**Kick-off: outdoor LED PAR light**

Our hire customers light open-air stages and building fronts. They now put indoor lamps under plastic covers, and these overheat or fill with water. We need an outdoor LED PAR colour wash light that one person can carry, rig and aim. We plan 4,000 a year. It sells at a middle price, so cost matters, but a lamp that fails in the rain costs us more.

**Light**
- Red, green, blue and white, mixed into one colour, in a beam of 15 to 30 degrees.
- At least 200 W at the light sources on full white, held through a one-hour show in air of 40 °C.

**Surroundings**
- IP65, from -20 to 40 °C, left out for a season without servicing.
- Silent enough for speech and quiet music.
- No outside surface over 70 °C in air of 40 °C.

**Size and handling**
- At most 370 mm wide and 400 mm high as it stands, at any aim, to fit the bays of the flight cases.
- At most 8.5 kg.
- Stands on the ground, or hangs from a truss clamp by one M12 bolt. It can be turned under the clamp and locked with a second bolt, M10.
- Hanging, it carries five times its own weight. It also needs a point for a safety cable.
- Aimed by hand, without tools, through at least 135 degrees from the horizontal. Tightened by hand, it holds its aim against a push of 30 N anywhere on the head.

**Connections**
- Mains of 100 to 240 V, at most 350 W, so that ten lamps can share a 16 A circuit at 230 V.
- DMX512 on three-pin XLR.
- Mains and DMX both run on from lamp to lamp, on locking, sealed connectors.
- The start address is set at the lamp, in the dark, without other equipment.
- Our barn door fits on the front with four M3 screws, a quarter turn apart on a 252 mm circle.

Processes and suppliers are open.

The designer's answer:

## Three loads that shape the lamp

I budget 8.1 kg.

- **Hanging:** 5 × 8.1 × 9.81 = 397 N, or 199 N an arm.
- **Aim:** 30 N at the head's farthest corner, 144 mm from the pivots, gives 4.3 N·m. A mass centre 40 mm off the axis would add 3.2 N·m. The lock must hold 7.5 N·m.
- **Heat:** of 200 W at the emitters about 72% turns to heat, 144 W. The electronics add about 25 W, which makes 169 W in all. The case may stand 30 K over the air, which asks for 5.6 W/K.

The third load can't be met in silence at this weight.

## Main choices

| Choice | Taken | Alternative | Why it loses |
|---|---|---|---|
| Light source | 30 four-colour emitters, each with a lens | 120 single-colour emitters of the same package and lens | Four times the area doubles the array from 202 to 404 mm; the limit is 370 |
| Cooling | Sealed finned housing | Fan | Noise, and a moving part left out in the rain; yet 200 W for the hour will need one |
| Cooling | As above | Fins for the full 169 W | 0.3 m² more surface; as cast fins 5 mm thick that adds 2 kg, and the mass limit leaves 0.4 |
| Tilt lock | Knob 18 mm from the pivot | Knob on the pivot | Friction at a mean radius of 8 mm holds 5.0 N·m; 7.5 is needed |

## Thirty lenses behind one window

The lenses stand in rings of 4, 10 and 16. Each has a 24.6 mm face over an emitter with a dome of 2.3 mm radius. The narrowest beam follows from the two: asin(2.3 / 12.3) = 10.8 degrees each side, about 22 in all. Beads on the face blend the four dies.

The lenses' feet may reach about 71 °C, to be measured on the first lamps. Acrylic bears about 75 for good, too little once the lamp holds 200 W for longer. Polycarbonate bears about 115 and passes some 3% less light.

A holder sets each lens's height over the board, and one mask presses all 30 down. The window opening is 214 mm across. Light from the outermost lenses clears the bezel up to 18 degrees off the axis.

Each colour runs in three strings of ten dies, each string on its own 0.69 A regulator, so no strings share current unevenly. Green needs the most, 36 V, which leaves room under a 48 V supply. The emitters take 3 × 0.69 × (25 + 36 + 33 + 33) = 263 W, about 296 W from the mains.

## Getting heat out without a fan

Heat passes through filled vias in the LED board and a 0.4 mm thermal pad into a 6 mm deck. The deck is one casting with the drum and its 38 fins.

A metal-core board would conduct better. I take 1 mm FR4 because it has copper on both faces and lets the plug sit behind the board, in an opening of the deck. The price is hotter dies.

The housing has about 0.25 m² of surface. At 10 W/m²K it sheds 2.5 W/K, or 75 W at a 30 K rise. A thermistor on the board therefore turns the current down without help from the firmware. Full white is a burst of a few minutes.

The supply sits on the rear cover, with fins of its own, away from the emitters.

## Keeping water out

- **Window:** a silicone channel wraps the glass edge. Eight M5 screws pull the bezel down until metal meets metal, which squeezes the channel from 2 to 1.6 mm.
- **Rear:** a 3.5 mm O-ring in a 2.6 mm groove is squeezed 26%. The cover screws lie inside it, so each has a bonded seal.
- **Connectors:** their flanges seal on only 0.9 mm beside their holes, and two of them carry mains. Neutral-cure silicone sealant on both faces of all four gaskets must back them up; the model doesn't have it yet.
- **Breathing:** a membrane vent evens out the pressure when rain cools a hot lamp. A 3 mm hole in the LED board joins the room under the glass to it.

All mains wiring stays on the rear cover. Only 48 V, DMX, display and earth leads cross to the body.

## An aim that stays put

Each arm turns on an M8 pivot screw. The knob's M8 stud runs in a curved slot, whose ends stop the head after 180 degrees, from horizontal through vertical to horizontal.

At 2.5 N·m a knob pulls 2.5 / (0.2 × 0.008) = 1.56 kN. With friction of 0.2 on the nylon pad alone, two knobs hold 2 × 0.2 × 1,560 × 0.018 = 11.2 N·m.

The pivots stand 208 mm up, which leaves 60 mm between the swinging head and the foot. The sockets are 63 mm off the middle, so that plugs pass beside the clamp's nut.

On a plain foot, 94 mm deep behind the middle, a loose lamp would tip before the lock slips: 30 N at 0.35 m is 10.5 N·m, and the weight resists with about 7.5. Four fixed legs, cut from the yoke's own sheet, therefore reach 185 mm to front and back and 170 mm to the sides.

- **Front and back:** the head's farthest corner is at most √(208² + 185²) + 144 = 422 mm from the edge it would tip over, so 30 N in any direction gives at most 12.7 N·m. The supply and rear cover behind the pivots, against the window and bezel before them, put the mass centre about 10 mm off the middle. I allow 20: 8.1 × 9.81 × 0.165 = 13.1 N·m.
- **Sides:** 12.4 N·m against 8.1 × 9.81 × 0.17 = 13.5.

## What each piece is made of

| Pieces | Material | Process | What it asks of the shape |
|---|---|---|---|
| Body, bezel, rear cover | A380 aluminium | Die cast, drilled, tapped, powder coated | Draft, fins along the pull, blind threads where a hole could leak |
| Yoke | S235 steel, 3.42 mm | Laser cut, bent twice, coated | Slots and legs clear of the bends; tools at most 100 mm long, to bend the arms between the legs |
| Mask, panel frame | 5052 aluminium | Laser cut, coated | One thickness |
| Lens | Polycarbonate | Injection moulded | Gate at the rim, off the optical faces |
| Lens holder | Polycarbonate | Injection moulded | Pegs along the pull |
| Knob | PA6-GF30 | Moulded over a bolt | Cored wings |
| Friction pad | PA6 | Injection moulded | Pips along the pull |
| Window gasket, keypad | Silicone | Compression moulded | Flash kept off the sealing bands |
| Flat gaskets, thermal pads | Silicone sheet | Die cut | Webs wide enough not to tear |
| Display window | Polycarbonate sheet | Die cut | Flat |
| Boards | FR4 | Etched, placed, reflowed | Wide copper for the LED current |

At 4,000 a year the three castings share the cost of their dies over enough lamps. Fins milled from solid would cost long machine time on every lamp.

**Bought:** toughened glass 232 × 4 mm, emitters, 48 V 300 W supply, display, four sealed connectors with caps, fuse holder, vent, safety eye, O-rings, silicone sealant, cable clip, standoffs and screws.

## Order of assembly

1. Lay the thermal pad and the LED board on the deck; fit the board screws and 13 standoffs.
2. Set the holders and lenses; screw down the mask.
3. Fit the gasket round the glass, lay both on the body and pull the bezel down from behind.
4. Fit the gap pad, driver board and earth lug on the back of the deck.
5. Build up the rear cover, with sealant under the four connectors; plug in its leads and close it.
6. Add friction pads, yoke, pivot screws and knobs.

## Check against the brief

| Target | Verdict |
|---|---|
| 200 W for an hour at 40 °C | **Missed.** 263 W from cold; it settles near 72 W from the mains |
| Beam 15 to 30 degrees, mixed colour | To be tested; about 22 expected |
| 100 to 240 V, at most 350 W | Met: about 296 W. Ten lamps draw 2,960 / 230 = 12.9 A, and stay within 16 A if the supply's power factor is at least 0.81; ask its maker |
| IP65, -20 to 40 °C, a season outdoors | To be tested |
| Surface at most 70 °C | To be tested; about 64 °C expected |
| Silent | No fan; coil noise to be tested |
| 370 × 400 mm | Met: 340 mm over the legs, 351 mm at the worst tilt |
| 8.5 kg | Not shown: 8.1 kg is a budget; add up the pieces and weigh the first lamps |
| Five times its weight | Met by calculation: yoke 126 MPa against 235, pivot screws 28 MPa, bearing in the body's pads 2 MPa |
| M12 clamp, M10 pan lock | Met: 13 mm hole, 11 mm curved slot |
| Safety cable | Eye rated 140 kg; a drop on the cable is to be tested |
| Tilt 135 degrees | Met: 180 |
| Holds against 30 N | Met by calculation: the lock holds 11.2 against 7.5 N·m. Not shown for the loose lamp: 13.1 against 12.7 is too close on a budgeted weight; wet friction in the lock and grip on the floor to be tested |
| DMX, mains, both running on | Met: four sealed connectors |
| Address set at the lamp | Met: four keys and a lit display |
| Barn door | Met: four M3 threads on 252 mm |
| Middle price | Not costed; dies, pieces and bought parts must be priced before release |

**What must change before release**
- Sustained white is the price of silence, yet the brief asks only for quiet. A slow, sealed fan outside the housing, its noise and cooling to be tested, must let the lamp hold 200 W for the hour. It has to raise what the housing sheds from 2.5 to 5.6 W/K, within the 0.4 kg that the mass limit leaves. Its size, place and guard are still to be worked out, and the model that follows has no fan.
- The loose lamp's weight and mass centre must be worked out from the pieces. If they don't cover the 12.7 N·m, the legs must grow to front and back.
- A loose lamp needs friction of 30 / 79.5 = 0.38 under its legs, or 30 N slides it. A wet stage may give less, so the legs need rubber underneath, out to their tips; none is drawn so far.
- The legs make the lamp 370 mm deep. The brief sets no depth, so the hire customers' bays must be measured, and the first lamps tried in the flight cases.

**Weak spots I accept**
- Blue light yellows polycarbonate lenses sooner than acrylic ones. Age the first set.
- The supply has only a tenth in hand at full white: 263 W for the emitters and about 7 W lost in the regulators, out of 300 W.
- The leads let the cover lift only about 70 mm, so plugging it in is fiddly.

design.py (build123d, millimetres) builds the pieces and their assembly, and ends with product, the parts list, where each made piece names the folder of its shop programs. Its other words: bodies: what moves as one, the first standing still; joins: how the copies of a body hold; joints: a tree, each at 0 in the pose drawn; after: joints that move first; holds_by: the pair that keeps a setting, or hand, or load; stops: copies that meet at the end of a range; cables: drawn only; order: each copy with the way it comes from, and how far; show: about six seconds of the product at work; comes_out: pulls right out; in_place: wound, tied or threaded where it sits; limbs: a latch, tab or flap that bends as part of its piece; yearly: how many are made in a year; spec: the ratings, loads, sizes and flows of such a product. Part 1 of 2:

FILE: design.py
"""Outdoor LED PAR wash light, 30 x 10 W RGBW, on a tilting yoke.

The head's pieces share one frame: z along the beam, x along the pivots, the origin between the pivots.
"""
from math import acos, cos, degrees, radians, sin, tan

from build123d import *


def polar(r, angle):
    return r * cos(radians(angle)), r * sin(radians(angle))


def ring(r, count, start):
    return [polar(r, start + 360 * k / count) for k in range(count)]


def corners(x, y, at=(0, 0)):
    return [(at[0] + i * x, at[1] + j * y) for i, j in ((1, 1), (-1, 1), (-1, -1), (1, -1))]


UP = (Align.CENTER, Align.CENTER, Align.MIN)
DOWN = (Align.CENTER, Align.CENTER, Align.MAX)
SIDES = (1, -1)
CLEAR = {3: 3.4, 4: 4.5, 5: 5.5, 8: 8.4}  # clearance holes
TAP_DRILL = {3: 2.5, 4: 3.3, 5: 4.2, 8: 6.8, 12: 10.5}
DRILL_POINT = 140
WALL, DRAFT = 3, 2  # of the castings

# Yoke
PIVOT_H, TILT = 208, 35
YOKE_T, YOKE_IN, BEND_R = 3.42, 139, 8  # 10 gauge sheet
YOKE_OUT = YOKE_IN + YOKE_T
FOOT_HALF, FOOT_R, FOOT_BLEND = 44, 94, 40
LEG_AT, LEG_L, LEG_W, LEG_TURN, LEG_BLEND = (125, 100), 152, 30, 67, 6  # four, in the foot's sheet; they reach 170 to the sides, 185 to front and back
ARM_TOP, ARM_HALF, ARM_CORNER = PIVOT_H + 13, 31, 8
WAIST_H, WAIST_HALF, FLARE_H = 155, 26.5, 25
CLAMP_D = 13  # for the M12 bolt of a truss clamp
PAN_R, PAN_W = 74, 11
LOCK_R, LOCK_W = 18, 8.6  # the knob's stud and its slot
FRICTION_T, FRICTION_R = 2, 12
NOTCH_W, NOTCH_L, PIP_D, PIP_L = 4, 16, 3.6, 3  # the friction pad's pips stand in a notch of the body

# Knob
HUB_D, HUB_L = 15, 12
WING_L, WING_W, WING_TIP, WING_H, WING_WALL = 59, 21, 11, 12, 2.5
STUD_L, STUD_HEAD_Z = 30, HUB_L + WING_WALL
WING_RIBS, WING_RIB_D, WING_DISH, WING_TURN = (-21, -15, -9, -3, 3, 9, 15, 21), 1.6, 0.6, 23

# Body
FLANGE_R, FLANGE_Z, PARTING_Z = 132, 24.5, 26.5
SPIGOT_R, SPIGOT_Z, JOINT_Z = 129, 29.5, 33.5
REAR_R, REAR_Z = 128, -56
FINS, FIN_TIP, FIN_DRAFT, FIN_ROOT = 40, 3.5, 1.25, 3
DRUM_R = 114.5
BORE_R, BORE_DRAFT = 111, 1.2
DECK_Z, DECK_T = 15, 6
DECK_BACK = DECK_Z - DECK_T
WELL_R, LEDGE_Z = 111, 40.4
PAD_X, PAD_R, PAD_POCKET_R = YOKE_IN - FRICTION_T, 10, 125.8
SCREWS, SCREW_START, BEZEL_SCREW_R = 8, 22.5, 124
BEZEL_SCREWS = ring(BEZEL_SCREW_R, SCREWS, SCREW_START)
POST_R, POST_D, POST_DRAFT = 102, 8, 0.7
COVER_SCREWS = ring(POST_R, SCREWS, SCREW_START)
BOSS_D = {3: 7.5, 4: 9, 5: 10, 8: 16, 12: 18}
THREAD_L = {3: 8, 4: 12, 5: 12, 8: 15}  # blind threads
DRILL_L = {3: 10, 4: 14.5, 5: 15, 8: 18.5}
HARNESS_R, HARNESS_ANGLE, HARNESS_D, HARNESS_EDGE = 70, 240, 26, 2
HARNESS_AT = polar(HARNESS_R, HARNESS_ANGLE)
BREATHER_AT, BREATHER_D = polar(HARNESS_R - 8, HARNESS_ANGLE + 3), 3  # in the LED board, over the deck's opening: joins the room under the glass to the vent

# Bezel and window
BEZEL_R, BEZEL_REAR, BEZEL_Z = 132.5, PARTING_Z + 0.3, 57
SHOULDER_Z, FACE_R = 38, 127.5
OPENING_R, STEP_R, STEP_Z, LIP_R = 107, 118, 54, 114.5
EAR_R, EAR_D, EAR_DEPTH = 126, 10, 13
EARS = ring(EAR_R, 4, 0)
PIN_HOLES, PIN_HOLE_D, PIN_HOLE_DEPTH = ring(112, 4, 45), 2.5, 3.5
GLASS_R, GLASS_T = 116, 4
GASKET_T, SQUEEZE, GASKET_IN = 2, 0.4, 109.5
GLASS_Z = LEDGE_Z + GASKET_T - SQUEEZE
SEAT_Z = GLASS_Z + GLASS_T + GASKET_T - SQUEEZE

# Light engine
ARRAY_TURN = 15
LENS_RINGS = ((24.5, 4, 0), (56, 10, -9), (88.5, 16, -11.25))  # radius, count, first angle
LENS_PLACES = [(r, ARRAY_TURN + start + 360 * k / n) for r, n, start in LENS_RINGS for k in range(n)]
STANDOFFS = [(0, 0), *ring(69.5, 2, ARRAY_TURN + 5), *ring(69.5, 2, ARRAY_TURN + 86), *ring(101, 8, ARRAY_TURN)]
BOARD_SCREWS = [polar(72, angle) for angle in (60, 132, 168, 312, 348)]  # in the wide gaps between the standoffs
BOARD_T, BOARD_HOLE, LED_BOARD_T, LED_BOARD_R = 1.6, 3.2, 1, 107.5
THERMAL_T, THERMAL_SQUEEZE = 0.5, 0.1
LED_BOARD_Z = DECK_Z + THERMAL_T - THERMAL_SQUEEZE
LED_Z = LED_BOARD_Z + LED_BOARD_T
EMITTER_SIDE, EMITTER_BASE, EMITTER_DOME_R = 5, 0.7, 2.3  # 5050 ceramic package
STANDOFF_L, STANDOFF_STUD, STANDOFF_NECK, STANDOFF_AF = 15, 6, 0.75, 5.5
MASK_Z, MASK_T, MASK_R, APERTURE_D = LED_Z + STANDOFF_L, 1.52, 109.5, 25  # 0.060 inch sheet
LENS_RIM_R, LENS_RIM_T, LENS_EYE_R, LENS_EYE_DEPTH = 13.3, 1.5, 5, 5.5
LENS_FOOT_Z, LENS_FOOT_R, LENS_POCKET_R, LENS_POCKET_Z = 1, 5, 4, 6.5
BEAD_RINGS, BEAD_H = ((6.3, 24), (7.9, 30), (9.5, 36), (11.1, 42)), 0.1  # radius and count of the beads that mix the colours
BEAD_D = 1.5
HOLDER_TOP_R, HOLDER_FOOT_R, HOLDER_HOLE_R, HOLDER_WALL = 14.7, 11, 7.5, 1.2
PEG_R, PEG_D, PEG_HOLE = 9.5, 2, 2.2
PEGS = [polar(r + side * PEG_R, a) for r, a in LENS_PLACES for side in (-1, 1)]

# Circuit: three strings of ten dies a colour, each on a regulator of its own; 263 W at the emitters, 296 W from the mains
SUPPLY_VOLTS, STRING_AMPS, STRINGS = 48, 0.69, (1, 2, 3)
STRING_VOLTS = {"red": 25, "green": 36, "blue": 33, "white": 33}
RETURNS = {n: [f"{colour}{n}" for colour in STRING_VOLTS] for n in STRINGS}
HARNESS_ROWS = ([*RETURNS[2][::-1], *RETURNS[1][::-1], "NTC"], [*RETURNS[3], *["+48V"] * 4, "GND"])  # JST PHD, 2 x 9
HARNESS_PINS, HARNESS_PITCH = [net for pair in zip(*HARNESS_ROWS) for net in pair], 2

# Inside the body
DRIVER_AT, DRIVER_SIZE = (0, 2), (160, 76)
DRIVER_PAD_Y, DRIVER_PAD_SIZE, DRIVER_PAD_SQUEEZE = -9, (156, 34, 3), 0.3  # leads the regulators' heat into the deck
DRIVER_Z = DECK_BACK - DRIVER_PAD_SIZE[2] + DRIVER_PAD_SQUEEZE
DRIVER_HOLES = [(x, y) for y in (20, -32) for x in (-73, -24, 24, 73)]
DRIVER_SCREWS = [(DRIVER_AT[0] - x, DRIVER_AT[1] + y) for x, y in DRIVER_HOLES]
DRIVER_PLUGS = {"supply": (-42, 32), "display": (-22, 32), "DMX": (6, 32), "LEDs": (49, -33)}  # first pins
BODY_EARTH, BODY_EARTH_Z = (48, 50), -3

# Rear cover; it carries all that is at mains voltage
COVER_R, COVER_Z, COVER_EDGE = 128.5, -72, 6
PLATE_Z = COVER_Z + WALL
SEAL_R = (DRUM_R + BORE_R) / 2
CORD_D, GROOVE_W, GROOVE_DEPTH, GROOVE_WALL = 3.5, 4.5, 2.6, 1.6  # the O-ring is squeezed 26% and fills 82%
PILOT_R, PILOT_H = BORE_R - 0.5, 2.5  # the groove's inner wall enters the body
CORE_R, CORE_W, CORE_Z = PILOT_R + GROOVE_W / 2, 3, REAR_Z - GROOVE_DEPTH - WALL  # the ridge under the groove is cored from outside
DRAINS, DRAIN_D = ring(120, 4, 45), 3  # empty the gutter outside the seal
SUPPLY_AT, SUPPLY_SIZE, SUPPLY_CASE_L, SUPPLY_BASE = (0, -38), (150, 76, 36), 118, 3  # its base lies on the cover, in heat paste
SUPPLY_HOLES, SUPPLY_BLOCK, SUPPLY_PITCH = (69, 31), (12, 14), 9.5
SUPPLY_SCREWS = corners(*SUPPLY_HOLES, SUPPLY_AT)
COVER_FINS, COVER_FIN_H = 11, 10  # outside, behind the supply
SOCKETS = {"mains in": (63, 20), "mains out": (63, 58), "DMX in": (-63, 20), "DMX out": (-63, 58)}  # their plugs pass beside the clamp's nut
SOCKET_HOLE, SOCKET_FLANGE, SOCKET_EARS = 24.2, (26, 31, 2.5), [(-9.5, 12), (9.5, -12)]  # D-size panel cut-out, 24 at least when coated
SOCKET_D, SOCKET_L, SOCKET_PIN_L, MOUTH_R, MOUTH_L = 23.6, 22, 6, 9.6, 16
SOCKET_PINS = {"mains": ring(7, 3, 270), "DMX": ring(4.5, 3, 270)}
SOCKET_GASKET_T, SOCKET_SQUEEZE = 1, 0.2
CAP_T, CAP_H, CAP_R, CAP_LOOP_X, CAP_GRIP = 1, 3.5, 11, 16, 0.4
SOCKET_SCREWS = [(x - u, y + v) for x, y in SOCKETS.values() for u, v in SOCKET_EARS]
FUSE_AT, VENT_AT, PORT_L, FUSE_L = (92, 0), (-92, 0), 8, 28
EYE_AT, EYE_RIB = (0, COVER_SCREWS[1][1]), 5  # on a rib between two of the cover's screws
COVER_EARTH, COVER_EARTH_Z = (86, -22), -52
CLIP_AT, CLIP_Z, CLIP_D, CLIP_T, CLIP_ARM = (-12, 11), -33, 8, 1.2, 12  # gathers the leads to the body
PANEL_AT, PANEL_SIZE, PANEL_Z, PANEL_PLUG = (0, 53), (92, 62), PLATE_Z + 9, (28, 0)
KEY_Y, KEY_PITCH, KEY_D, KEY_HOLE, KEY_PROUD = 30, 18, 8, 13, 2
KEYPAD_W, KEY_WEB, KEY_RIM, KEY_GAP, SWITCH_H = 20, 0.8, 2.5, 0.5, 5
KEYS = [((k - 1.5) * KEY_PITCH, KEY_Y) for k in range(4)]
PANEL_SCREWS = [(side * 41.5, y) for y in (KEY_Y, 77) for side in (1, -1)]
SCREEN_AT, SCREEN_OPENING, SCREEN_SIZE, SCREEN_T, SCREEN_SEAL_W = (0, 64), (28, 16), (40, 28), 1.5, 3
KEY_RECESS, SCREEN_RECESS = GASKET_T - SQUEEZE, GASKET_T - SQUEEZE + SCREEN_T
FRAME_AT, FRAME_SIZE, FRAME_T = (0, 47), (84, 72), 2.28  # 0.090 inch sheet
FRAME_SCREWS = [(side * 26, y) for y in (16, 44, 78) for side in (1, -1)]
OLED_SIDE, OLED_HEADER_Y = 27, 12

SHORT_THREAD, SHORT_DRILL = {3: 6, 4: 8}, {3: 7.5, 4: 10}  # for short screws


def lean(height, angle=DRAFT):
    return height * tan(radians(angle))


def bosses(places, d, seat, root, draft=DRAFT):
    """Round bosses, d across at the seat, which widen toward the root."""
    low, high = sorted((seat, root))
    wide = d / 2 + lean(high - low, draft)
    radii = (d / 2, wide) if seat < root else (wide, d / 2)
    return [Pos(x, y, low) * Solid.make_cone(*radii, high - low) for x, y in places]


def rooted(places, d, seat, root, draft=DRAFT):
    """Bosses like these, with a fillet where they leave their wall."""
    up = 1 if seat > root else -1
    foot = (d / 2 + lean(abs(seat - root), draft), root)
    with BuildPart(mode=Mode.PRIVATE) as boss:
        with BuildSketch(Plane.XZ) as section:
            Polygon((0, seat), (d / 2, seat), foot, (foot[0] + 1.1, root), (foot[0] + 1.1, root - up), (0, root - up), align=None)
            fillet(at_radius(section, foot), 1)
        revolve()
    return [Pos(x, y) * boss.part for x, y in places]


def blind_holes(places, z, way, d, depth, drill=None, drilled=None):
    """Holes from the face at z, running along way (1 or -1): d wide to depth, then a narrower drill with its point."""
    drill, drilled = drill or d, drilled or depth
    outline = [(0, 0), (d / 2, 0), (d / 2, depth), (drill / 2, depth), (drill / 2, drilled), (0, drilled + lean(drill / 2, 90 - DRILL_POINT / 2))]
    with BuildPart(mode=Mode.PRIVATE) as hole:
        with BuildSketch(Plane.XZ):
            Polygon(*dict.fromkeys((r, way * h) for r, h in outline), align=None)
        revolve()
    return [Pos(x, y, z) * hole.part for x, y in places]


def tapped(places, z, way, m, short=False):
    return blind_holes(places, z, way, m, (SHORT_THREAD if short else THREAD_L)[m], TAP_DRILL[m], (SHORT_DRILL if short else DRILL_L)[m])


def at_radius(sketch, *points):
    """The sketch's corners that lie nearest the points."""
    return [sketch.vertices().sort_by_distance((*p, 0))[0] for p in points]


# ---------------------------------------------------------------- castings


def fin_gap(pitches, outside):
    """The room between two fins that stand so many pitches apart, from the drum out to a radius."""
    half = 180 / FINS * pitches
    side = lambda x: lean(x, half) - FIN_TIP / 2 / cos(radians(half))
    with BuildPart(mode=Mode.PRIVATE) as gap:
        with BuildSketch(Plane.XY.offset(REAR_Z)) as section:
            Polygon((DRUM_R, -side(DRUM_R)), (2 * DRUM_R, -side(2 * DRUM_R)), (2 * DRUM_R, side(2 * DRUM_R)), (DRUM_R, side(DRUM_R)), align=None)
            Circle(outside, mode=Mode.INTERSECT)
            fillet(section.vertices(), FIN_ROOT)
        extrude(amount=FLANGE_Z - REAR_Z, taper=FIN_DRAFT)
        fillet(gap.edges().group_by(Axis.Z)[-1], 1)
    return gap.part


def body_casting():
    deck_r = BORE_R - lean(DECK_BACK - REAR_Z, BORE_DRAFT)
    well_r = WELL_R - lean(LEDGE_Z - DECK_Z)
    wall_r = DRUM_R + lean(LEDGE_Z - SPIGOT_Z)
    with BuildPart() as body:
        with BuildSketch(Plane.XZ) as section:
            Polygon((0, DECK_BACK), (deck_r, DECK_BACK), (BORE_R, REAR_Z), (REAR_R, REAR_Z), (FLANGE_R, PARTING_Z), (SPIGOT_R, PARTING_Z),
                    (SPIGOT_R - lean(SPIGOT_Z - PARTING_Z), SPIGOT_Z), (wall_r, SPIGOT_Z), (DRUM_R, LEDGE_Z), (WELL_R, LEDGE_Z), (well_r, DECK_Z), (0, DECK_Z), align=None)
            fillet(at_radius(section, (deck_r, DECK_BACK), (well_r, DECK_Z), (wall_r, SPIGOT_Z)), 1.5)
        revolve()
        # the gaps between the fins; at each pivot two gaps are one covered pocket
        gap, pocket = fin_gap(1, FLANGE_R + 10), fin_gap(2, PAD_POCKET_R)
        add([Rot(0, 0, 360 / FINS * (k + 0.5)) * gap for k in range(FINS) if k % (FINS // 2) not in (0, FINS // 2 - 1)], mode=Mode.SUBTRACT)
        add([Rot(0, 0, a) * pocket for a in (0, 180)], mode=Mode.SUBTRACT)
        for side in (1, -1):
            with BuildSketch(Plane.YZ.offset(side * PAD_X)):
                with Locations((0, -LOCK_R / 2)):
                    SlotCenterToCenter(LOCK_R, 2 * PAD_R, rotation=90)
            extrude(amount=-side * (PAD_X - PAD_POCKET_R - 1), taper=-10)
            with BuildSketch(Plane.YZ.offset(side * PAD_X)):  # cored between the two threads
                with Locations((0, -LOCK_R / 2)):
                    SlotOverall(NOTCH_L, NOTCH_W)
            extrude(amount=-side * (PAD_X - REAR_R - 1), taper=4, mode=Mode.SUBTRACT)
        add(bosses(BEZEL_SCREWS, BOSS_D[4], JOINT_Z, SPIGOT_Z, 3))  # the bezel's bosses stop on these
        # posts for the cover, each tied to the drum, and seats for the driver and the earth
        add(rooted(COVER_SCREWS, POST_D, REAR_Z, DECK_BACK, POST_DRAFT))
        with BuildSketch(Plane.XY.offset(DECK_BACK)):
            with PolarLocations((POST_R + SEAL_R) / 2, SCREWS, SCREW_START):
                Rectangle(SEAL_R - POST_R + 1, WALL + 1)
        extrude(amount=REAR_Z - DECK_BACK + WALL, taper=POST_DRAFT)
        add(rooted(DRIVER_SCREWS, BOSS_D[3], DRIVER_Z, DECK_BACK) + rooted([BODY_EARTH], BOSS_D[4], BODY_EARTH_Z, DECK_BACK))
        add(bosses([HARNESS_AT], HARNESS_D, DECK_BACK, DECK_Z, 4), mode=Mode.SUBTRACT)  # rounded where the wires bend
        fillet(body.edges(Select.LAST).filter_by(GeomType.CIRCLE).sort_by(Axis.Z)[0], HARNESS_EDGE)
    return body.part


def make_body():
    with BuildPart() as body:
        add(body_casting())
        with Locations(*[(x, y, DECK_Z) for x, y in STANDOFFS + BOARD_SCREWS + DRIVER_SCREWS]):
            Cylinder(3 / 2, DECK_Z - DRIVER_Z, align=DOWN, mode=Mode.SUBTRACT)
        with Locations(*[(x, y, FLANGE_Z) for x, y in BEZEL_SCREWS]):
            Cylinder(CLEAR[5] / 2, JOINT_Z - FLANGE_Z, align=UP, mode=Mode.SUBTRACT)
        add(tapped(COVER_SCREWS, REAR_Z, 1, 4) + tapped([BODY_EARTH], BODY_EARTH_Z, 1, 4, short=True), mode=Mode.SUBTRACT)
        for side in (1, -1):  # M8 for the pivot screw and for the knob
            with BuildSketch(Plane.YZ.offset(side * PAD_X)):
                with Locations((0, 0), (0, -LOCK_R)):
                    Circle(8 / 2)
            extrude(amount=-side * (PAD_X - PAD_POCKET_R + WALL), mode=Mode.SUBTRACT)
    return body.part


def bezel_casting():
    skirt_r, shoulder_r = SPIGOT_R + 0.5, BEZEL_R - lean(SHOULDER_Z - BEZEL_REAR, 1.5)
    under_z, eaves = BEZEL_Z - WALL - 2, (FACE_R - WALL / 2, BEZEL_Z - WALL - 2)
    lip_top, step_top = (OPENING_R + lean(STEP_Z - SEAT_Z, 5), STEP_Z), (STEP_R + 1.5, BEZEL_Z)
    with BuildPart() as bezel:
        with BuildSketch(Plane.XZ) as section:
            with BuildLine():
                side = Line((BEZEL_R, BEZEL_REAR), (shoulder_r, SHOULDER_Z))
                TangentArc(side @ 1, (FACE_R + 1, BEZEL_Z), tangent=side % 1)
                Polyline((FACE_R + 1, BEZEL_Z), step_top, (STEP_R, STEP_Z), lip_top, (OPENING_R, SEAT_Z), (LIP_R, SEAT_Z), (LIP_R + 1, under_z - 1),
                         eaves, (skirt_r - 0.5, SHOULDER_Z), (skirt_r, BEZEL_REAR), side @ 0)
            make_face()
            fillet(at_radius(section, (FACE_R + 1, BEZEL_Z)), 3)
            fillet(at_radius(section, (LIP_R + 1, under_z - 1), eaves), 1)
            chamfer(at_radius(section, step_top, (STEP_R, STEP_Z), lip_top), 0.6)
        revolve()
        add(bosses(EARS, EAR_D, BEZEL_Z, BEZEL_Z - EAR_DEPTH, 1))
        # bosses that grow out of the skirt and also centre the window
        add(bosses(BEZEL_SCREWS, BOSS_D[5], JOINT_Z, under_z + 1, 1))
        with BuildSketch(Plane.XY.offset(JOINT_Z)):
            with PolarLocations(BEZEL_SCREW_R + BOSS_D[5] / 2 - 1, SCREWS, SCREW_START):
                Rectangle(BOSS_D[5] / 2, BOSS_D[5] - 2)
        extrude(amount=BEZEL_Z - EAR_DEPTH - JOINT_Z + 2, taper=-1)
    return bezel.part


def make_bezel():
    with BuildPart() as bezel:
        add(bezel_casting())
        add(tapped(BEZEL_SCREWS, JOINT_Z, 1, 5), mode=Mode.SUBTRACT)
        add(tapped(EARS, BEZEL_Z, -1, 3, short=True), mode=Mode.SUBTRACT)  # threads for a barn door
        add(blind_holes(PIN_HOLES, STEP_Z, -1, PIN_HOLE_D, PIN_HOLE_DEPTH), mode=Mode.SUBTRACT)
    return bezel.part

def cover_casting():
    deep, floor_z = REAR_Z - COVER_Z, REAR_Z - GROOVE_DEPTH
    outer, inner = (COVER_R - lean(deep, 5), COVER_Z), (COVER_R - WALL - lean(deep - WALL, 5), PLATE_Z)
    lip_r, pilot_in, slope = PILOT_R + GROOVE_W + GROOVE_WALL, PILOT_R - GROOVE_WALL, lean(GROOVE_DEPTH, 3)
    roots = (lip_r + lean(REAR_Z - PLATE_Z, 3), PLATE_Z), (pilot_in - lean(REAR_Z + PILOT_H - PLATE_Z, 3), PLATE_Z)
    floor = (PILOT_R + GROOVE_W - slope / 2, floor_z), (PILOT_R + slope / 2, floor_z)
    mouth = CORE_W / 2 + lean(CORE_Z - COVER_Z, 3)
    core = (CORE_R - mouth, COVER_Z), (CORE_R - CORE_W / 2, CORE_Z), (CORE_R + CORE_W / 2, CORE_Z), (CORE_R + mouth, COVER_Z)
    with BuildPart() as cover:
        with BuildSketch(Plane.XZ) as section:
            Polygon((0, COVER_Z), *core, outer, (COVER_R, REAR_Z), (COVER_R - WALL, REAR_Z), inner, roots[0], (lip_r, REAR_Z), (PILOT_R + GROOVE_W + slope / 2, REAR_Z), *floor,
                    (PILOT_R - slope / 2, REAR_Z), (PILOT_R - 0.5, REAR_Z + PILOT_H), (pilot_in, REAR_Z + PILOT_H), roots[1], (0, PLATE_Z), align=None)
            fillet(at_radius(section, outer), COVER_EDGE)
            fillet(at_radius(section, inner), COVER_EDGE - WALL)
            fillet(at_radius(section, *roots, *core), 1)
            fillet(at_radius(section, *floor), 0.6)
        revolve()
        # the posts meet the body's, and a rib ties each to the groove
        add(rooted(COVER_SCREWS, BOSS_D[4], REAR_Z, PLATE_Z))
        with BuildSketch(Plane.XY.offset(PLATE_Z)):
            with PolarLocations((POST_R + PILOT_R) / 2, SCREWS, SCREW_START):
                Rectangle(PILOT_R - POST_R, BOSS_D[4] - 2)
        extrude(amount=floor_z - PLATE_Z, taper=DRAFT)
        with BuildSketch(Plane.XY.offset(COVER_Z - COVER_FIN_H)):
            with Locations(SUPPLY_AT), GridLocations(2 * SUPPLY_HOLES[0] / (COVER_FINS - 1), 0, COVER_FINS, 1):
                SlotCenterToCenter(2 * SUPPLY_HOLES[1], WALL, rotation=90)
        extrude(amount=COVER_FIN_H, taper=-DRAFT)
        # bosses and openings for all that the cover carries
        add(rooted(SOCKET_SCREWS, BOSS_D[3], COVER_Z + DRILL_L[3] + WALL, PLATE_Z))
        add(rooted(PANEL_SCREWS, BOSS_D[3], PANEL_Z, PLATE_Z))
        add(rooted(FRAME_SCREWS, BOSS_D[3], PANEL_Z - 2, PLATE_Z))
        add(rooted([FUSE_AT, VENT_AT], BOSS_D[12], COVER_Z + PORT_L, PLATE_Z))
        add(rooted([EYE_AT], BOSS_D[8], COVER_Z + DRILL_L[8] + WALL + 1, PLATE_Z))
        with BuildSketch(Plane.XY.offset(PLATE_Z)):
            with Locations(EYE_AT):
                Rectangle(2 * COVER_SCREWS[1][0], EYE_RIB + 1)
        extrude(amount=REAR_Z - PLATE_Z - 1, taper=DRAFT)
        with BuildSketch(Plane.XY.offset(PLATE_Z)):
            with Locations(SCREEN_AT):
                RectangleRounded(SCREEN_SIZE[0] + 2 * WALL, SCREEN_SIZE[1] + 2 * WALL, 6)
        extrude(amount=SCREEN_RECESS - 0.5, taper=10)
        add(rooted([COVER_EARTH], BOSS_D[4], COVER_EARTH_Z, PLATE_Z) + rooted([CLIP_AT], BOSS_D[4], CLIP_Z, PLATE_Z, 1))
        add(rooted(SUPPLY_SCREWS, BOSS_D[4], COVER_Z - COVER_FIN_H, COVER_Z))
        add(bosses(SOCKETS.values(), SOCKET_HOLE - 2, COVER_Z, REAR_Z, 2.5), mode=Mode.SUBTRACT)
        add(bosses(KEYS, KEY_HOLE, COVER_Z, PLATE_Z, 3), mode=Mode.SUBTRACT)
        with BuildSketch(Plane.XY.offset(COVER_Z)):
            with Locations((0, KEY_Y)):
                SlotCenterToCenter(3 * KEY_PITCH, KEYPAD_W + 1)
        extrude(amount=KEY_RECESS, taper=5, mode=Mode.SUBTRACT)
        with BuildSketch(Plane.XY.offset(COVER_Z)):
            with Locations(SCREEN_AT):
                RectangleRounded(SCREEN_SIZE[0] + 1.5, SCREEN_SIZE[1] + 1.5, 4.5)
        extrude(amount=SCREEN_RECESS, taper=5, mode=Mode.SUBTRACT)
        with BuildSketch(Plane.XY.offset(PLATE_Z + SCREEN_RECESS)):
            with Locations(SCREEN_AT):
                RectangleRounded(*SCREEN_OPENING, 2)
        extrude(amount=-WALL, taper=5, mode=Mode.SUBTRACT)
    return cover.part


def make_rear_cover():
    with BuildPart() as cover:
        add(cover_casting())
        with Locations(*[(x, y, COVER_Z) for x, y in COVER_SCREWS]):
            Cylinder(CLEAR[4] / 2, REAR_Z - COVER_Z, align=UP, mode=Mode.SUBTRACT)
        with Locations(*[(x, y, COVER_Z) for x, y in DRAINS]):
            Cylinder(DRAIN_D / 2, WALL, align=UP, mode=Mode.SUBTRACT)
        with Locations(*[(x, y, COVER_Z) for x, y in SOCKETS.values()]):
            Cylinder(SOCKET_HOLE / 2, REAR_Z - COVER_Z, align=UP, mode=Mode.SUBTRACT)
        with Locations((*FUSE_AT, COVER_Z), (*VENT_AT, COVER_Z)):
            Cylinder(12 / 2, PORT_L, align=UP, mode=Mode.SUBTRACT)  # M12 x 1.5
        add(tapped(SOCKET_SCREWS, COVER_Z, 1, 3) + tapped([EYE_AT], COVER_Z, 1, 8), mode=Mode.SUBTRACT)
        add(tapped(FRAME_SCREWS, COVER_Z, 1, 3, short=True), mode=Mode.SUBTRACT)
        add(tapped(PANEL_SCREWS, PANEL_Z, -1, 3, short=True) + tapped([COVER_EARTH], COVER_EARTH_Z, -1, 4, short=True), mode=Mode.SUBTRACT)
        add(tapped(SUPPLY_SCREWS, PLATE_Z, -1, 4, short=True) + tapped([CLIP_AT], CLIP_Z, -1, 4, short=True), mode=Mode.SUBTRACT)
    return cover.part


# ---------------------------------------------------------------- yoke and knobs


def arm_outline():
    """One arm from the end of its bend up: across, and height above the floor."""
    bend_top = BEND_R + YOKE_T
    with BuildSketch(mode=Mode.PRIVATE) as arm:
        with BuildLine():
            Polyline((0, bend_top), (FOOT_HALF, bend_top), (FOOT_HALF, FLARE_H))
            ThreePointArc((FOOT_HALF, FLARE_H), (WAIST_HALF, WAIST_H), (ARM_HALF, ARM_TOP))
            Line((ARM_HALF, ARM_TOP), (0, ARM_TOP))
            mirror(about=Plane.YZ)
        make_face()
        fillet(at_radius(arm, (ARM_HALF, ARM_TOP), (-ARM_HALF, ARM_TOP)), ARM_CORNER)
        with Locations((0, PIVOT_H)):
            Circle(CLEAR[8] / 2, mode=Mode.SUBTRACT)
        SlotArc(Edge.make_three_point_arc((-LOCK_R, PIVOT_H), (0, PIVOT_H - LOCK_R), (LOCK_R, PIVOT_H)), LOCK_W, mode=Mode.SUBTRACT)
    return arm.sketch


def foot_outline():
    with BuildSketch(mode=Mode.PRIVATE) as foot:
        Circle(FOOT_R)
        split(bisect_by=Plane.XZ, keep=Keep.BOTTOM)
        Rectangle(2 * (YOKE_IN - BEND_R), 2 * FOOT_HALF)
        fillet(at_radius(foot, (FOOT_R, FOOT_HALF), (-FOOT_R, FOOT_HALF)), FOOT_BLEND)
        for x, y in corners(1, 1):  # legs, which pass the bends at a distance
            with Locations((x * LEG_AT[0], y * LEG_AT[1])):
                SlotCenterToCenter(LEG_L, LEG_W, rotation=x * y * LEG_TURN)
        fillet(at_radius(foot, *corners(86, 46), *corners(117, 44)), LEG_BLEND)  # where their flanks leave the foot
        Circle(CLAMP_D / 2, mode=Mode.SUBTRACT)
        SlotArc(Edge.make_three_point_arc((-PAN_R, 0), (0, PAN_R), (PAN_R, 0)), PAN_W, mode=Mode.SUBTRACT)
    return foot.sketch


def make_yoke():
    with BuildPart() as yoke:
        with BuildSketch(Plane.YZ.offset(YOKE_IN)):
            add(arm_outline())
        extrude(amount=YOKE_T, dir=(1, 0, 0))
        with BuildSketch(Plane.XZ):
            with Locations((YOKE_IN - BEND_R, BEND_R + YOKE_T)):
                Circle(BEND_R + YOKE_T)
                Circle(BEND_R, mode=Mode.SUBTRACT)
                Rectangle(BEND_R + YOKE_T, BEND_R + YOKE_T, align=(Align.MIN, Align.MAX), mode=Mode.INTERSECT)
        extrude(amount=FOOT_HALF, both=True)
        mirror(about=Plane.YZ)
        extrude(foot_outline(), amount=YOKE_T, dir=(0, 0, 1))
    return yoke.part


def make_friction_pad():
    """A washer for the pivot and one for the knob, in one piece."""
    with BuildPart() as pad:
        with BuildSketch():
            Rectangle(LOCK_R, NOTCH_L + 1, align=(Align.MIN, Align.CENTER))
            with Locations((0, 0), (LOCK_R, 0)):
                Circle(FRICTION_R)
                Circle(CLEAR[8] / 2, mode=Mode.SUBTRACT)
        extrude(amount=FRICTION_T)
        add(bosses([(LOCK_R / 2, side * (NOTCH_L - NOTCH_W) / 2) for side in SIDES], PIP_D, 0, -PIP_L, -5))
    return pad.part


def wing_outline(inset=0):
    """The knob's wings: straight flanks from the round middle to the round tips."""
    big, small, reach = WING_W / 2 - inset, WING_TIP / 2 - inset, (WING_L - WING_TIP) / 2
    touch = degrees(acos((big - small) / reach))
    (x0, y0), (x1, y1) = polar(big, touch), polar(small, touch)
    with BuildSketch(mode=Mode.PRIVATE) as wing:
        Polygon((x0, -y0), (reach + x1, -y1), (reach + x1, y1), (x0, y0), (-x0, y0), (-reach - x1, y1), (-reach - x1, -y1), (-x0, -y0), align=None)
        Circle(big)
        with Locations((reach, 0), (-reach, 0)):
            Circle(small)
    return wing.sketch


def make_knob():
    top, reach = HUB_L + WING_H, (WING_L - WING_TIP) / 2
    flank = lambda x: WING_W / 2 - (WING_W - WING_TIP) / 2 * (abs(x) - 1) / reach - 0.3
    with BuildPart() as knob:
        with BuildSketch(Plane.XY.offset(HUB_L)):
            add(wing_outline())
        extrude(amount=WING_H, taper=1)
        fillet(knob.edges().group_by(Axis.Z)[-1], 1.5)
        with BuildSketch(Plane.XY.offset(top)):
            add(wing_outline(WING_WALL))
        extrude(amount=-WING_DISH, taper=45, mode=Mode.SUBTRACT)
        add(bosses([(x, side * flank(x)) for x in WING_RIBS for side in (1, -1)], WING_RIB_D, top - 1.5, HUB_L, 1))
        with BuildSketch(Plane.XY.offset(HUB_L)) as hollows:
            add(wing_outline(WING_WALL))
            Rectangle(WING_W - 1, WING_W, mode=Mode.SUBTRACT)
            fillet(hollows.vertices().filter_by(lambda v: abs(v.X) < WING_W / 2), 1)
        extrude(amount=WING_H - WING_WALL - WING_DISH, taper=1, mode=Mode.SUBTRACT)
        add(bosses([(0, 0)], HUB_D, 0, HUB_L, 1))
        add(Pos(0, 0, STUD_HEAD_Z) * make_knob_stud(), mode=Mode.SUBTRACT)
    return knob.part


# ---------------------------------------------------------------- optics, seals and boards


def disc(r, t, holes=()):
    """A flat round piece; holes: (places, diameter)."""
    with BuildPart() as piece:
        with BuildSketch():
            Circle(r)
            for places, d in holes:
                with Locations(*places):
                    Circle(d / 2, mode=Mode.SUBTRACT)
        extrude(amount=t)
    return piece.part


def plate(size, t, corner, holes=()):
    """A flat oblong piece; holes: (places, diameter)."""
    with BuildPart() as piece:
        with BuildSketch():
            RectangleRounded(*size[:2], corner)
            for places, d in holes:
                with Locations(*places):
                    Circle(d / 2, mode=Mode.SUBTRACT)
        extrude(amount=t)
    return piece.part


def make_mask():
    return disc(MASK_R, MASK_T, [([polar(*p) for p in LENS_PLACES], APERTURE_D), (STANDOFFS, CLEAR[3])])


def make_lens():
    face_z, face_r, rim_z = STANDOFF_L + MASK_T, APERTURE_D / 2 - 0.2, STANDOFF_L - LENS_RIM_T
    eye_z, eye_r, pocket_r = face_z - LENS_EYE_DEPTH, LENS_EYE_R - 0.4, LENS_POCKET_R - 0.3
    with BuildPart() as bead:
        with BuildSketch(Plane.XZ):
            with BuildLine():
                TangentArc((0, BEAD_H), (BEAD_D / 2, 0), tangent=(1, 0))
                Polyline((BEAD_D / 2, 0), (0, 0), (0, BEAD_H))
            make_face()
        revolve()
    with BuildPart() as lens:
        with BuildSketch(Plane.XZ):
            with BuildLine():
                TangentArc((0, LENS_POCKET_Z - 1.2), (pocket_r, LENS_POCKET_Z), tangent=(1, 0))  # refracts the forward rays
                Polyline((pocket_r, LENS_POCKET_Z), (LENS_POCKET_R, LENS_FOOT_Z), (LENS_FOOT_R, LENS_FOOT_Z))
                SagittaArc((LENS_FOOT_R, LENS_FOOT_Z), (face_r - 0.3, rim_z), -0.6)  # reflects the wide ones
                Polyline((face_r - 0.3, rim_z), (LENS_RIM_R, rim_z), (LENS_RIM_R, STANDOFF_L), (face_r, STANDOFF_L), (face_r, face_z), (LENS_EYE_R, face_z),
                         (eye_r, eye_z), (0, eye_z), (0, LENS_POCKET_Z - 1.2))
            make_face()
        revolve()
        with Locations(*[(x, y, face_z) for r, count in BEAD_RINGS for x, y in ring(r, count, 0)]):
            add(bead.part)
    return lens.part


def make_lens_holder():
    seat_z, seat_r = STANDOFF_L - LENS_RIM_T, LENS_RIM_R + 0.15
    with BuildPart() as holder:
        with BuildSketch(Plane.XZ):
            Polygon((HOLDER_HOLE_R, 0), (HOLDER_FOOT_R, 0), (HOLDER_TOP_R - 0.1, seat_z - HOLDER_WALL), (HOLDER_TOP_R, STANDOFF_L), (seat_r, STANDOFF_L), (seat_r, seat_z),
                    (seat_r - 1, seat_z), (seat_r - 1, seat_z - HOLDER_WALL), (HOLDER_FOOT_R - HOLDER_WALL, HOLDER_WALL), (HOLDER_HOLE_R, HOLDER_WALL), align=None)
        revolve()
        with Locations((PEG_R, 0), (-PEG_R, 0)):
            Cylinder(PEG_D / 2, LED_BOARD_T - 0.1, align=DOWN)
    return holder.part


def make_window_gasket():
    with BuildPart() as gasket:
        with BuildSketch(Plane.XZ) as section:
            with Locations((GASKET_IN, GLASS_T / 2)):
                Rectangle(GLASS_R + GASKET_T - GASKET_IN, GLASS_T + 2 * GASKET_T, align=(Align.MIN, Align.CENTER))
                fillet(section.vertices().group_by(Axis.X)[-1], 1)
                Rectangle(GLASS_R - GASKET_IN, GLASS_T, align=(Align.MIN, Align.CENTER), mode=Mode.SUBTRACT)
        revolve()
    return gasket.part


def make_socket_gasket():
    return plate((SOCKET_FLANGE[0] + 4, SOCKET_FLANGE[1] + 4), SOCKET_GASKET_T, 4, [([(0, 0)], SOCKET_HOLE), (SOCKET_EARS, BOARD_HOLE)])


def make_thermal_pad():
    return disc(LED_BOARD_R, THERMAL_T, [(STANDOFFS + BOARD_SCREWS, 4), ([HARNESS_AT], HARNESS_D)])


def make_driver_pad():
    return plate(DRIVER_PAD_SIZE, DRIVER_PAD_SIZE[2], 3)


def make_keypad():
    """Lies in the cover's outer recess, where the panel frame squeezes its rim; each key goes in on its web."""
    with BuildPart() as keypad:
        with BuildSketch():
            SlotCenterToCenter(3 * KEY_PITCH, KEYPAD_W)
        extrude(amount=GASKET_T)
        with BuildSketch(Plane.XY.offset(KEY_WEB)):
            SlotCenterToCenter(3 * KEY_PITCH, KEYPAD_W - 2 * KEY_RIM)
        extrude(amount=GASKET_T, mode=Mode.SUBTRACT)
        with Locations(*[(x, 0) for x, _ in KEYS]):
            Cylinder(KEY_D / 2, KEY_RECESS + FRAME_T + KEY_PROUD, align=UP)
            Cylinder(KEY_D / 4, PANEL_Z - SWITCH_H - KEY_GAP - COVER_Z - KEY_RECESS, align=DOWN)
        fillet(keypad.edges().group_by(Axis.Z)[-1], 1)
    return keypad.part


def make_display_window():
    return plate(SCREEN_SIZE, SCREEN_T, 4)


def make_display_gasket():
    with BuildPart() as gasket:
        with BuildSketch():
            RectangleRounded(*SCREEN_SIZE, 4)
            RectangleRounded(*(side - 2 * SCREEN_SEAL_W for side in SCREEN_SIZE), 2, mode=Mode.SUBTRACT)
        extrude(amount=GASKET_T)
    return gasket.part


def make_panel_frame():
    own = lambda places: [(x, y - FRAME_AT[1]) for x, y in places]
    with BuildPart() as frame:
        add(plate(FRAME_SIZE, FRAME_T, 6, [(own(KEYS), KEY_D + 1.5), (own(FRAME_SCREWS), CLEAR[3])]))
        with BuildSketch():
            with Locations(*own([SCREEN_AT])):
                RectangleRounded(*SCREEN_OPENING, 2)
        extrude(amount=FRAME_T, mode=Mode.SUBTRACT)
    return frame.part


def make_led_board():
    return disc(LED_BOARD_R, LED_BOARD_T, [(STANDOFFS + BOARD_SCREWS, BOARD_HOLE), (PEGS, PEG_HOLE), ([BREATHER_AT], BREATHER_D)])


def make_driver_board():
    return plate(DRIVER_SIZE, BOARD_T, 4, [(DRIVER_HOLES, BOARD_HOLE)])


def make_display_board():
    return plate(PANEL_SIZE, BOARD_T, 3, [([(x, y - PANEL_AT[1]) for x, y in PANEL_SCREWS], BOARD_HOLE)])


# ---------------------------------------------------------------- bought parts


def make_glass():
    return disc(GLASS_R, GLASS_T)


def make_emitter():
    with BuildPart() as emitter:
        Box(EMITTER_SIDE, EMITTER_SIDE, EMITTER_BASE, align=UP)
        with Locations((0, 0, EMITTER_BASE)):
            Sphere(EMITTER_DOME_R, arc_size1=0, align=UP)
    return emitter.part


def make_washer(bore, outside, t):
    return disc(outside / 2, t, [([(0, 0)], bore)])


def make_cap_screw(m, length):
    head, key = {4: (7, 3), 5: (8.5, 4), 8: (13, 6)}[m]
    with BuildPart() as screw:
        Cylinder(head / 2, m, align=UP)
        chamfer(screw.edges().group_by(Axis.Z)[-1], m / 10)
        Cylinder(m / 2, length, align=DOWN)
        with BuildSketch(Plane.XY.offset(m)):
            RegularPolygon(key / 2, 6, major_radius=False)
        extrude(amount=-0.55 * m, mode=Mode.SUBTRACT)
    return screw.part


def make_pan_screw(m, length):
    head, high = {3: (5.6, 2.4), 4: (8, 3.1)}[m]
    with BuildPart() as screw:
        Cylinder(head / 2, high, align=UP)
        fillet(screw.edges().group_by(Axis.Z)[-1], high / 2)
        Cylinder(m / 2, length, align=DOWN)
        with BuildSketch(Plane.XY.offset(high)):
            Rectangle(m, m / 4)
            Rectangle(m / 4, m)
        extrude(amount=-high / 2, mode=Mode.SUBTRACT)
    return screw.part


def make_knob_stud():
    with BuildPart() as bolt:
        with BuildSketch():
            RegularPolygon(13 / 2, 6, major_radius=False)
        extrude(amount=5.3)
        Cylinder(8 / 2, STUD_L, align=DOWN)
    return bolt.part

def make_standoff():
    with BuildPart() as standoff:
        Cylinder(0.59 * STANDOFF_AF, STANDOFF_L, align=UP)
        chamfer(standoff.edges().filter_by(GeomType.CIRCLE), 0.08 * STANDOFF_AF)
        with BuildSketch():
            RegularPolygon(STANDOFF_AF / 2, 6, major_radius=False, rotation=30)
        extrude(amount=STANDOFF_L, mode=Mode.INTERSECT)
        with Locations((0, 0, STANDOFF_L)):
            Cylinder(3 / 2, SHORT_THREAD[3], align=DOWN, mode=Mode.SUBTRACT)
        Cylinder(2.35 / 2, STANDOFF_NECK, align=DOWN)
        with Locations((0, 0, -STANDOFF_NECK)):
            Cylinder(3 / 2, STANDOFF_STUD - STANDOFF_NECK, align=DOWN)
        chamfer(standoff.edges().group_by(Axis.Z)[0], 0.3)
    return standoff.part

def supply_terminals(side):
    """Earth, N and L at +x; plus and minus at -x."""
    count = 3 if side > 0 else 2
    return [(side * (SUPPLY_CASE_L + SUPPLY_BLOCK[0]) / 2, (k - (count - 1) / 2) * SUPPLY_PITCH, SUPPLY_BLOCK[1]) for k in range(count)]


def make_supply():
    with BuildPart() as supply:
        add(plate(SUPPLY_SIZE, SUPPLY_BASE, 3, [(corners(*SUPPLY_HOLES), CLEAR[4])]))
        Box(SUPPLY_CASE_L, *SUPPLY_SIZE[1:], align=UP)
        with Locations(*supply_terminals(1), *supply_terminals(-1)):
            Box(SUPPLY_BLOCK[0], SUPPLY_PITCH, SUPPLY_BLOCK[1], align=DOWN)
            Cylinder(3, 2, align=DOWN, mode=Mode.SUBTRACT)
    return supply.part


def make_socket(kind, inlet):
    """D-size chassis connector; its flange lies on z = 0, its terminals point down."""
    face_z, pins = SOCKET_FLANGE[2], SOCKET_PINS[kind]
    with BuildPart() as socket:
        add(plate(SOCKET_FLANGE, face_z, 3.5, [(SOCKET_EARS, BOARD_HOLE)]))
        Cylinder(SOCKET_D / 2, SOCKET_L, align=DOWN)
        with BuildSketch(Plane.XY.offset(face_z)):
            Circle(MOUTH_R)
            if kind == "mains":  # a post that shrouds the contacts
                Circle(6, mode=Mode.SUBTRACT)
                with PolarLocations(3, 3, 270):
                    Rectangle(1.5, 3.5)
            else:  # XLR: three pins, or an insert with three holes
                if not inlet:
                    Circle(7.8, mode=Mode.SUBTRACT)
                with Locations(*pins):
                    Circle(1.2, mode=Mode.SUBTRACT if inlet else Mode.ADD)
        extrude(amount=-MOUTH_L, mode=Mode.SUBTRACT)
        with Locations(*[(x, y, -SOCKET_L) for x, y in pins]):
            if kind == "mains":
                Box(4.8, 0.5, SOCKET_PIN_L, align=DOWN)  # tabs for insulated push-on terminals
            else:
                Cylinder(1.2, SOCKET_PIN_L, align=DOWN)
        if kind == "mains":  # the bayonet's lugs tell inlet from outlet
            with Locations(*[(*polar(MOUTH_R, angle), face_z - 4) for angle in (90, 270 if inlet else 225)]):
                Cylinder(1.5, 3, align=DOWN)
    return socket.part


def make_socket_cap():
    """Drawn shut: a frame for the socket's screws, a folded strap, and a lid with a tab, whose lip is tight in the mouth."""
    with BuildPart() as cap:
        add(plate(SOCKET_FLANGE, CAP_T, 3.5, [(SOCKET_EARS, BOARD_HOLE), ([(0, 0)], 2 * CAP_R + 1)]))
        with BuildSketch(Plane.XZ):
            with Locations((0, CAP_H / 2)):
                SlotCenterToCenter(2 * CAP_LOOP_X, CAP_H)
                SlotCenterToCenter(2 * CAP_LOOP_X, CAP_H - 2 * CAP_T, mode=Mode.SUBTRACT)
            with Locations((SOCKET_FLANGE[0] / 2 - 1, 0)):
                Rectangle(4 * CAP_LOOP_X, CAP_H - CAP_T, align=(Align.MAX, Align.MIN), mode=Mode.SUBTRACT)
        extrude(amount=4, both=True)
        Cylinder(CAP_R, CAP_H, align=UP)
        Cylinder(MOUTH_R + CAP_GRIP, 3, align=DOWN)
        Cylinder(MOUTH_R - 1.2, 3, align=DOWN, mode=Mode.SUBTRACT)
    return cap.part


def make_cable_clip():
    """Drawn shut round its screw, at the origin; the leads run along y."""
    with BuildPart() as clip:
        with BuildSketch(Plane.XZ):
            with Locations((CLIP_ARM, 0)):
                Rectangle(CLIP_ARM + 5, 2 * CLIP_T, align=(Align.MAX, Align.MIN))
            with Locations((CLIP_ARM, CLIP_D / 2 + CLIP_T)):
                Circle(CLIP_D / 2 + CLIP_T)
                Circle(CLIP_D / 2, mode=Mode.SUBTRACT)
        extrude(amount=5, both=True)
        Cylinder(4.4 / 2, 2 * CLIP_T, align=UP, mode=Mode.SUBTRACT)
    return clip.part


def port_plug(head_h):
    """A hexagon head with an O-ring groove, on an M12 x 1.5 thread."""
    with BuildPart(mode=Mode.PRIVATE) as plug:
        with BuildSketch():
            RegularPolygon(19 / 2, 6, major_radius=False)
        extrude(amount=head_h)
        Cylinder(8.1, 1.15, align=UP, mode=Mode.SUBTRACT)
        with Locations((0, 0, 1.15)):
            Cylinder(12 / 2, PORT_L + 2, align=DOWN)
    return plug.part


def make_vent():
    with BuildPart() as vent:
        add(port_plug(4))
        with Locations((0, 0, 4)):
            Cylinder(8, 3, align=UP)
        fillet(vent.edges().group_by(Axis.Z)[-1], 1.5)
    return vent.part


def make_fuse_holder():
    with BuildPart() as holder:
        add(port_plug(4))
        Cylinder(5, FUSE_L, align=DOWN)
        with Locations((0, 0, 4)):
            Cylinder(7, 8, align=UP)
        with Locations((0, 0, 12)):
            Box(14, 1.2, 1.5, align=DOWN, mode=Mode.SUBTRACT)
        with Locations((3, 0, -FUSE_L), (-3, 0, -FUSE_L)):
            Box(0.8, 2.8, 5, align=DOWN)
    return holder.part


def make_o_ring(bore, cord):
    with BuildPart() as o_ring:
        Torus((bore + cord) / 2, cord / 2)
    return o_ring.part


def make_safety_eye():
    with BuildPart() as eye:
        Cylinder(8 / 2, 13, align=DOWN)
        Cylinder(10, 2.7, align=UP)
        with Locations((0, 0, 2.7)):
            Cone(9.8, 2.2, 3.3, align=UP)
        with Locations(Location((0, 0, 18), (90, 0, 0))):
            Torus(14, 4)
    return eye.part


def make_earth_lug():
    with BuildPart() as lug:
        with BuildSketch():
            Circle(4)
            Rectangle(7, 3, align=(Align.MIN, Align.CENTER))
            Circle(4.3 / 2, mode=Mode.SUBTRACT)
        extrude(amount=0.8)
        with BuildSketch(Plane.YZ.offset(6.5)):
            with Locations((0, 2)):
                Circle(2)
        extrude(amount=5)
    return lug.part


def make_display():
    with BuildPart() as display:
        with Locations((0, OLED_HEADER_Y), (0, -OLED_HEADER_Y)):
            Box(10, 2.5, 2.5, align=UP)  # pin header and rest
        with Locations((0, 0, 2.5)):
            Box(OLED_SIDE, OLED_SIDE, 1.2, align=UP)
            Box(OLED_SIDE - 1, 19, 2.8, align=UP)
    return display.part


# ---------------------------------------------------------------- places

HEAD = Pos(0, 0, PIVOT_H) * Rot(90 - TILT, 0, 0)
WASHER_T, MASK_WASHER_T, TOOTHED_T, LUG_T = 1, 0.5, 0.5, 0.8
SOCKET_Z = COVER_Z - SOCKET_GASKET_T + SOCKET_SQUEEZE


def front(place, z, turn=0):
    """On the head, facing the way of the beam."""
    return HEAD * Pos(*place, z) * Rot(0, 0, turn)


def rear(place, z, turn=0):
    """On the head, facing back; its y stays up."""
    return HEAD * Pos(*place, z) * Rot(0, 180, 0) * Rot(0, 0, turn)


def on_pad(side, x, back=0, turn=0):
    """On the pivots' axis or behind it, facing out; its x points to the rear."""
    return HEAD * Location(Plane((side * x, 0, -back), x_dir=(0, 0, -1), z_dir=(side, 0, 0))) * Rot(0, 0, side * turn)


ORIGIN, KNOB_TURN = (0, 0), TILT + 90 - WING_TURN
EARTHS = [rear(BODY_EARTH, BODY_EARTH_Z), front(COVER_EARTH, COVER_EARTH_Z, 135)]

if __name__ == "__main__":
    lens, holder, standoff, knob, stud = make_lens(), make_lens_holder(), make_standoff(), make_knob(), make_knob_stud()
    m3x6, m3x10, m4x6, washer = make_pan_screw(3, 6), make_pan_screw(3, 10), make_pan_screw(4, 6), make_washer(4.5, 7, WASHER_T)
    m5x20, m4x25, m8x16, toothed = make_cap_screw(5, 20), make_cap_screw(4, 25), make_cap_screw(8, 16), make_washer(4.3, 8, TOOTHED_T)
    friction_pad, socket_gasket, o_ring, lug = make_friction_pad(), make_socket_gasket(), make_o_ring(12, 1.5), make_earth_lug()
    m3x8, m4x8, bezel_washer = make_pan_screw(3, 8), make_pan_screw(4, 8), make_washer(5.3, 10, WASHER_T)
    emitter, cap, mask_washer = make_emitter(), make_socket_cap(), make_washer(3.2, 7, MASK_WASHER_T)
    assembly = Compound(children=[
        Pos() * make_yoke(),  # Yoke-1
        HEAD * make_body(),  # Body-1
        HEAD * make_bezel(),  # Bezel-1
        HEAD * make_rear_cover(),  # Rear cover-1
        front(ORIGIN, DECK_Z - THERMAL_SQUEEZE / 2) * make_thermal_pad(),  # Thermal pad-1
        front(ORIGIN, LED_BOARD_Z) * make_led_board(),  # LED board-1
        *[front(polar(r, a), LED_Z, a) * emitter for r, a in LENS_PLACES],  # Emitter
        *[front(p, LED_Z) * m3x6 for p in BOARD_SCREWS],  # Board screw
        *[front(p, LED_Z) * standoff for p in STANDOFFS],  # Standoff
        *[front(polar(r, a), LED_Z, a) * holder for r, a in LENS_PLACES],  # Lens holder
        *[front(polar(r, a), LED_Z) * lens for r, a in LENS_PLACES],  # Lens
        front(ORIGIN, MASK_Z) * make_mask(),  # Mask-1
        *[front(p, MASK_Z + MASK_T) * mask_washer for p in STANDOFFS],  # Mask washer
        *[front(p, MASK_Z + MASK_T + MASK_WASHER_T) * m3x6 for p in STANDOFFS],  # Mask screw
        front(ORIGIN, GLASS_Z) * make_glass(),  # Window-1
        front(ORIGIN, GLASS_Z) * make_window_gasket(),  # Window gasket-1
        *[rear(p, FLANGE_Z) * bezel_washer for p in BEZEL_SCREWS],  # Bezel washer
        *[rear(p, FLANGE_Z - WASHER_T) * m5x20 for p in BEZEL_SCREWS],  # Bezel screw
        front(SUPPLY_AT, PLATE_Z) * make_supply(),  # Power supply-1
        *[front(p, PLATE_Z + SUPPLY_BASE) * m4x8 for p in SUPPLY_SCREWS],  # Supply screw
        front(CLIP_AT, CLIP_Z) * make_cable_clip(),  # Cable clip-1
        front(CLIP_AT, CLIP_Z + 2 * CLIP_T) * m4x8,  # Clip screw-1
        rear((DRIVER_AT[0], DRIVER_AT[1] + DRIVER_PAD_Y), DECK_BACK + DRIVER_PAD_SQUEEZE / 2) * make_driver_pad(),  # Driver pad-1
        rear(DRIVER_AT, DRIVER_Z) * make_driver_board(),  # Driver board-1
        *[rear(p, DRIVER_Z - BOARD_T) * m3x8 for p in DRIVER_SCREWS],  # Driver screw
        *[place * toothed for place in EARTHS],  # Toothed washer
        *[place * Pos(0, 0, TOOTHED_T) * lug for place in EARTHS],  # Earth lug
        *[place * Pos(0, 0, TOOTHED_T + LUG_T) * m4x6 for place in EARTHS],  # Earth screw
        rear(ORIGIN, REAR_Z - GROOVE_DEPTH / 2) * make_o_ring(2 * PILOT_R - 0.4, CORD_D),  # Rear gasket-1
        *[rear(p, COVER_Z) * washer for p in COVER_SCREWS],  # Sealing washer
        *[rear(p, COVER_Z - WASHER_T) * m4x25 for p in COVER_SCREWS],  # Cover screw
        rear(SCREEN_AT, COVER_Z + SCREEN_RECESS + SQUEEZE / 2) * make_display_gasket(),  # Display gasket-1
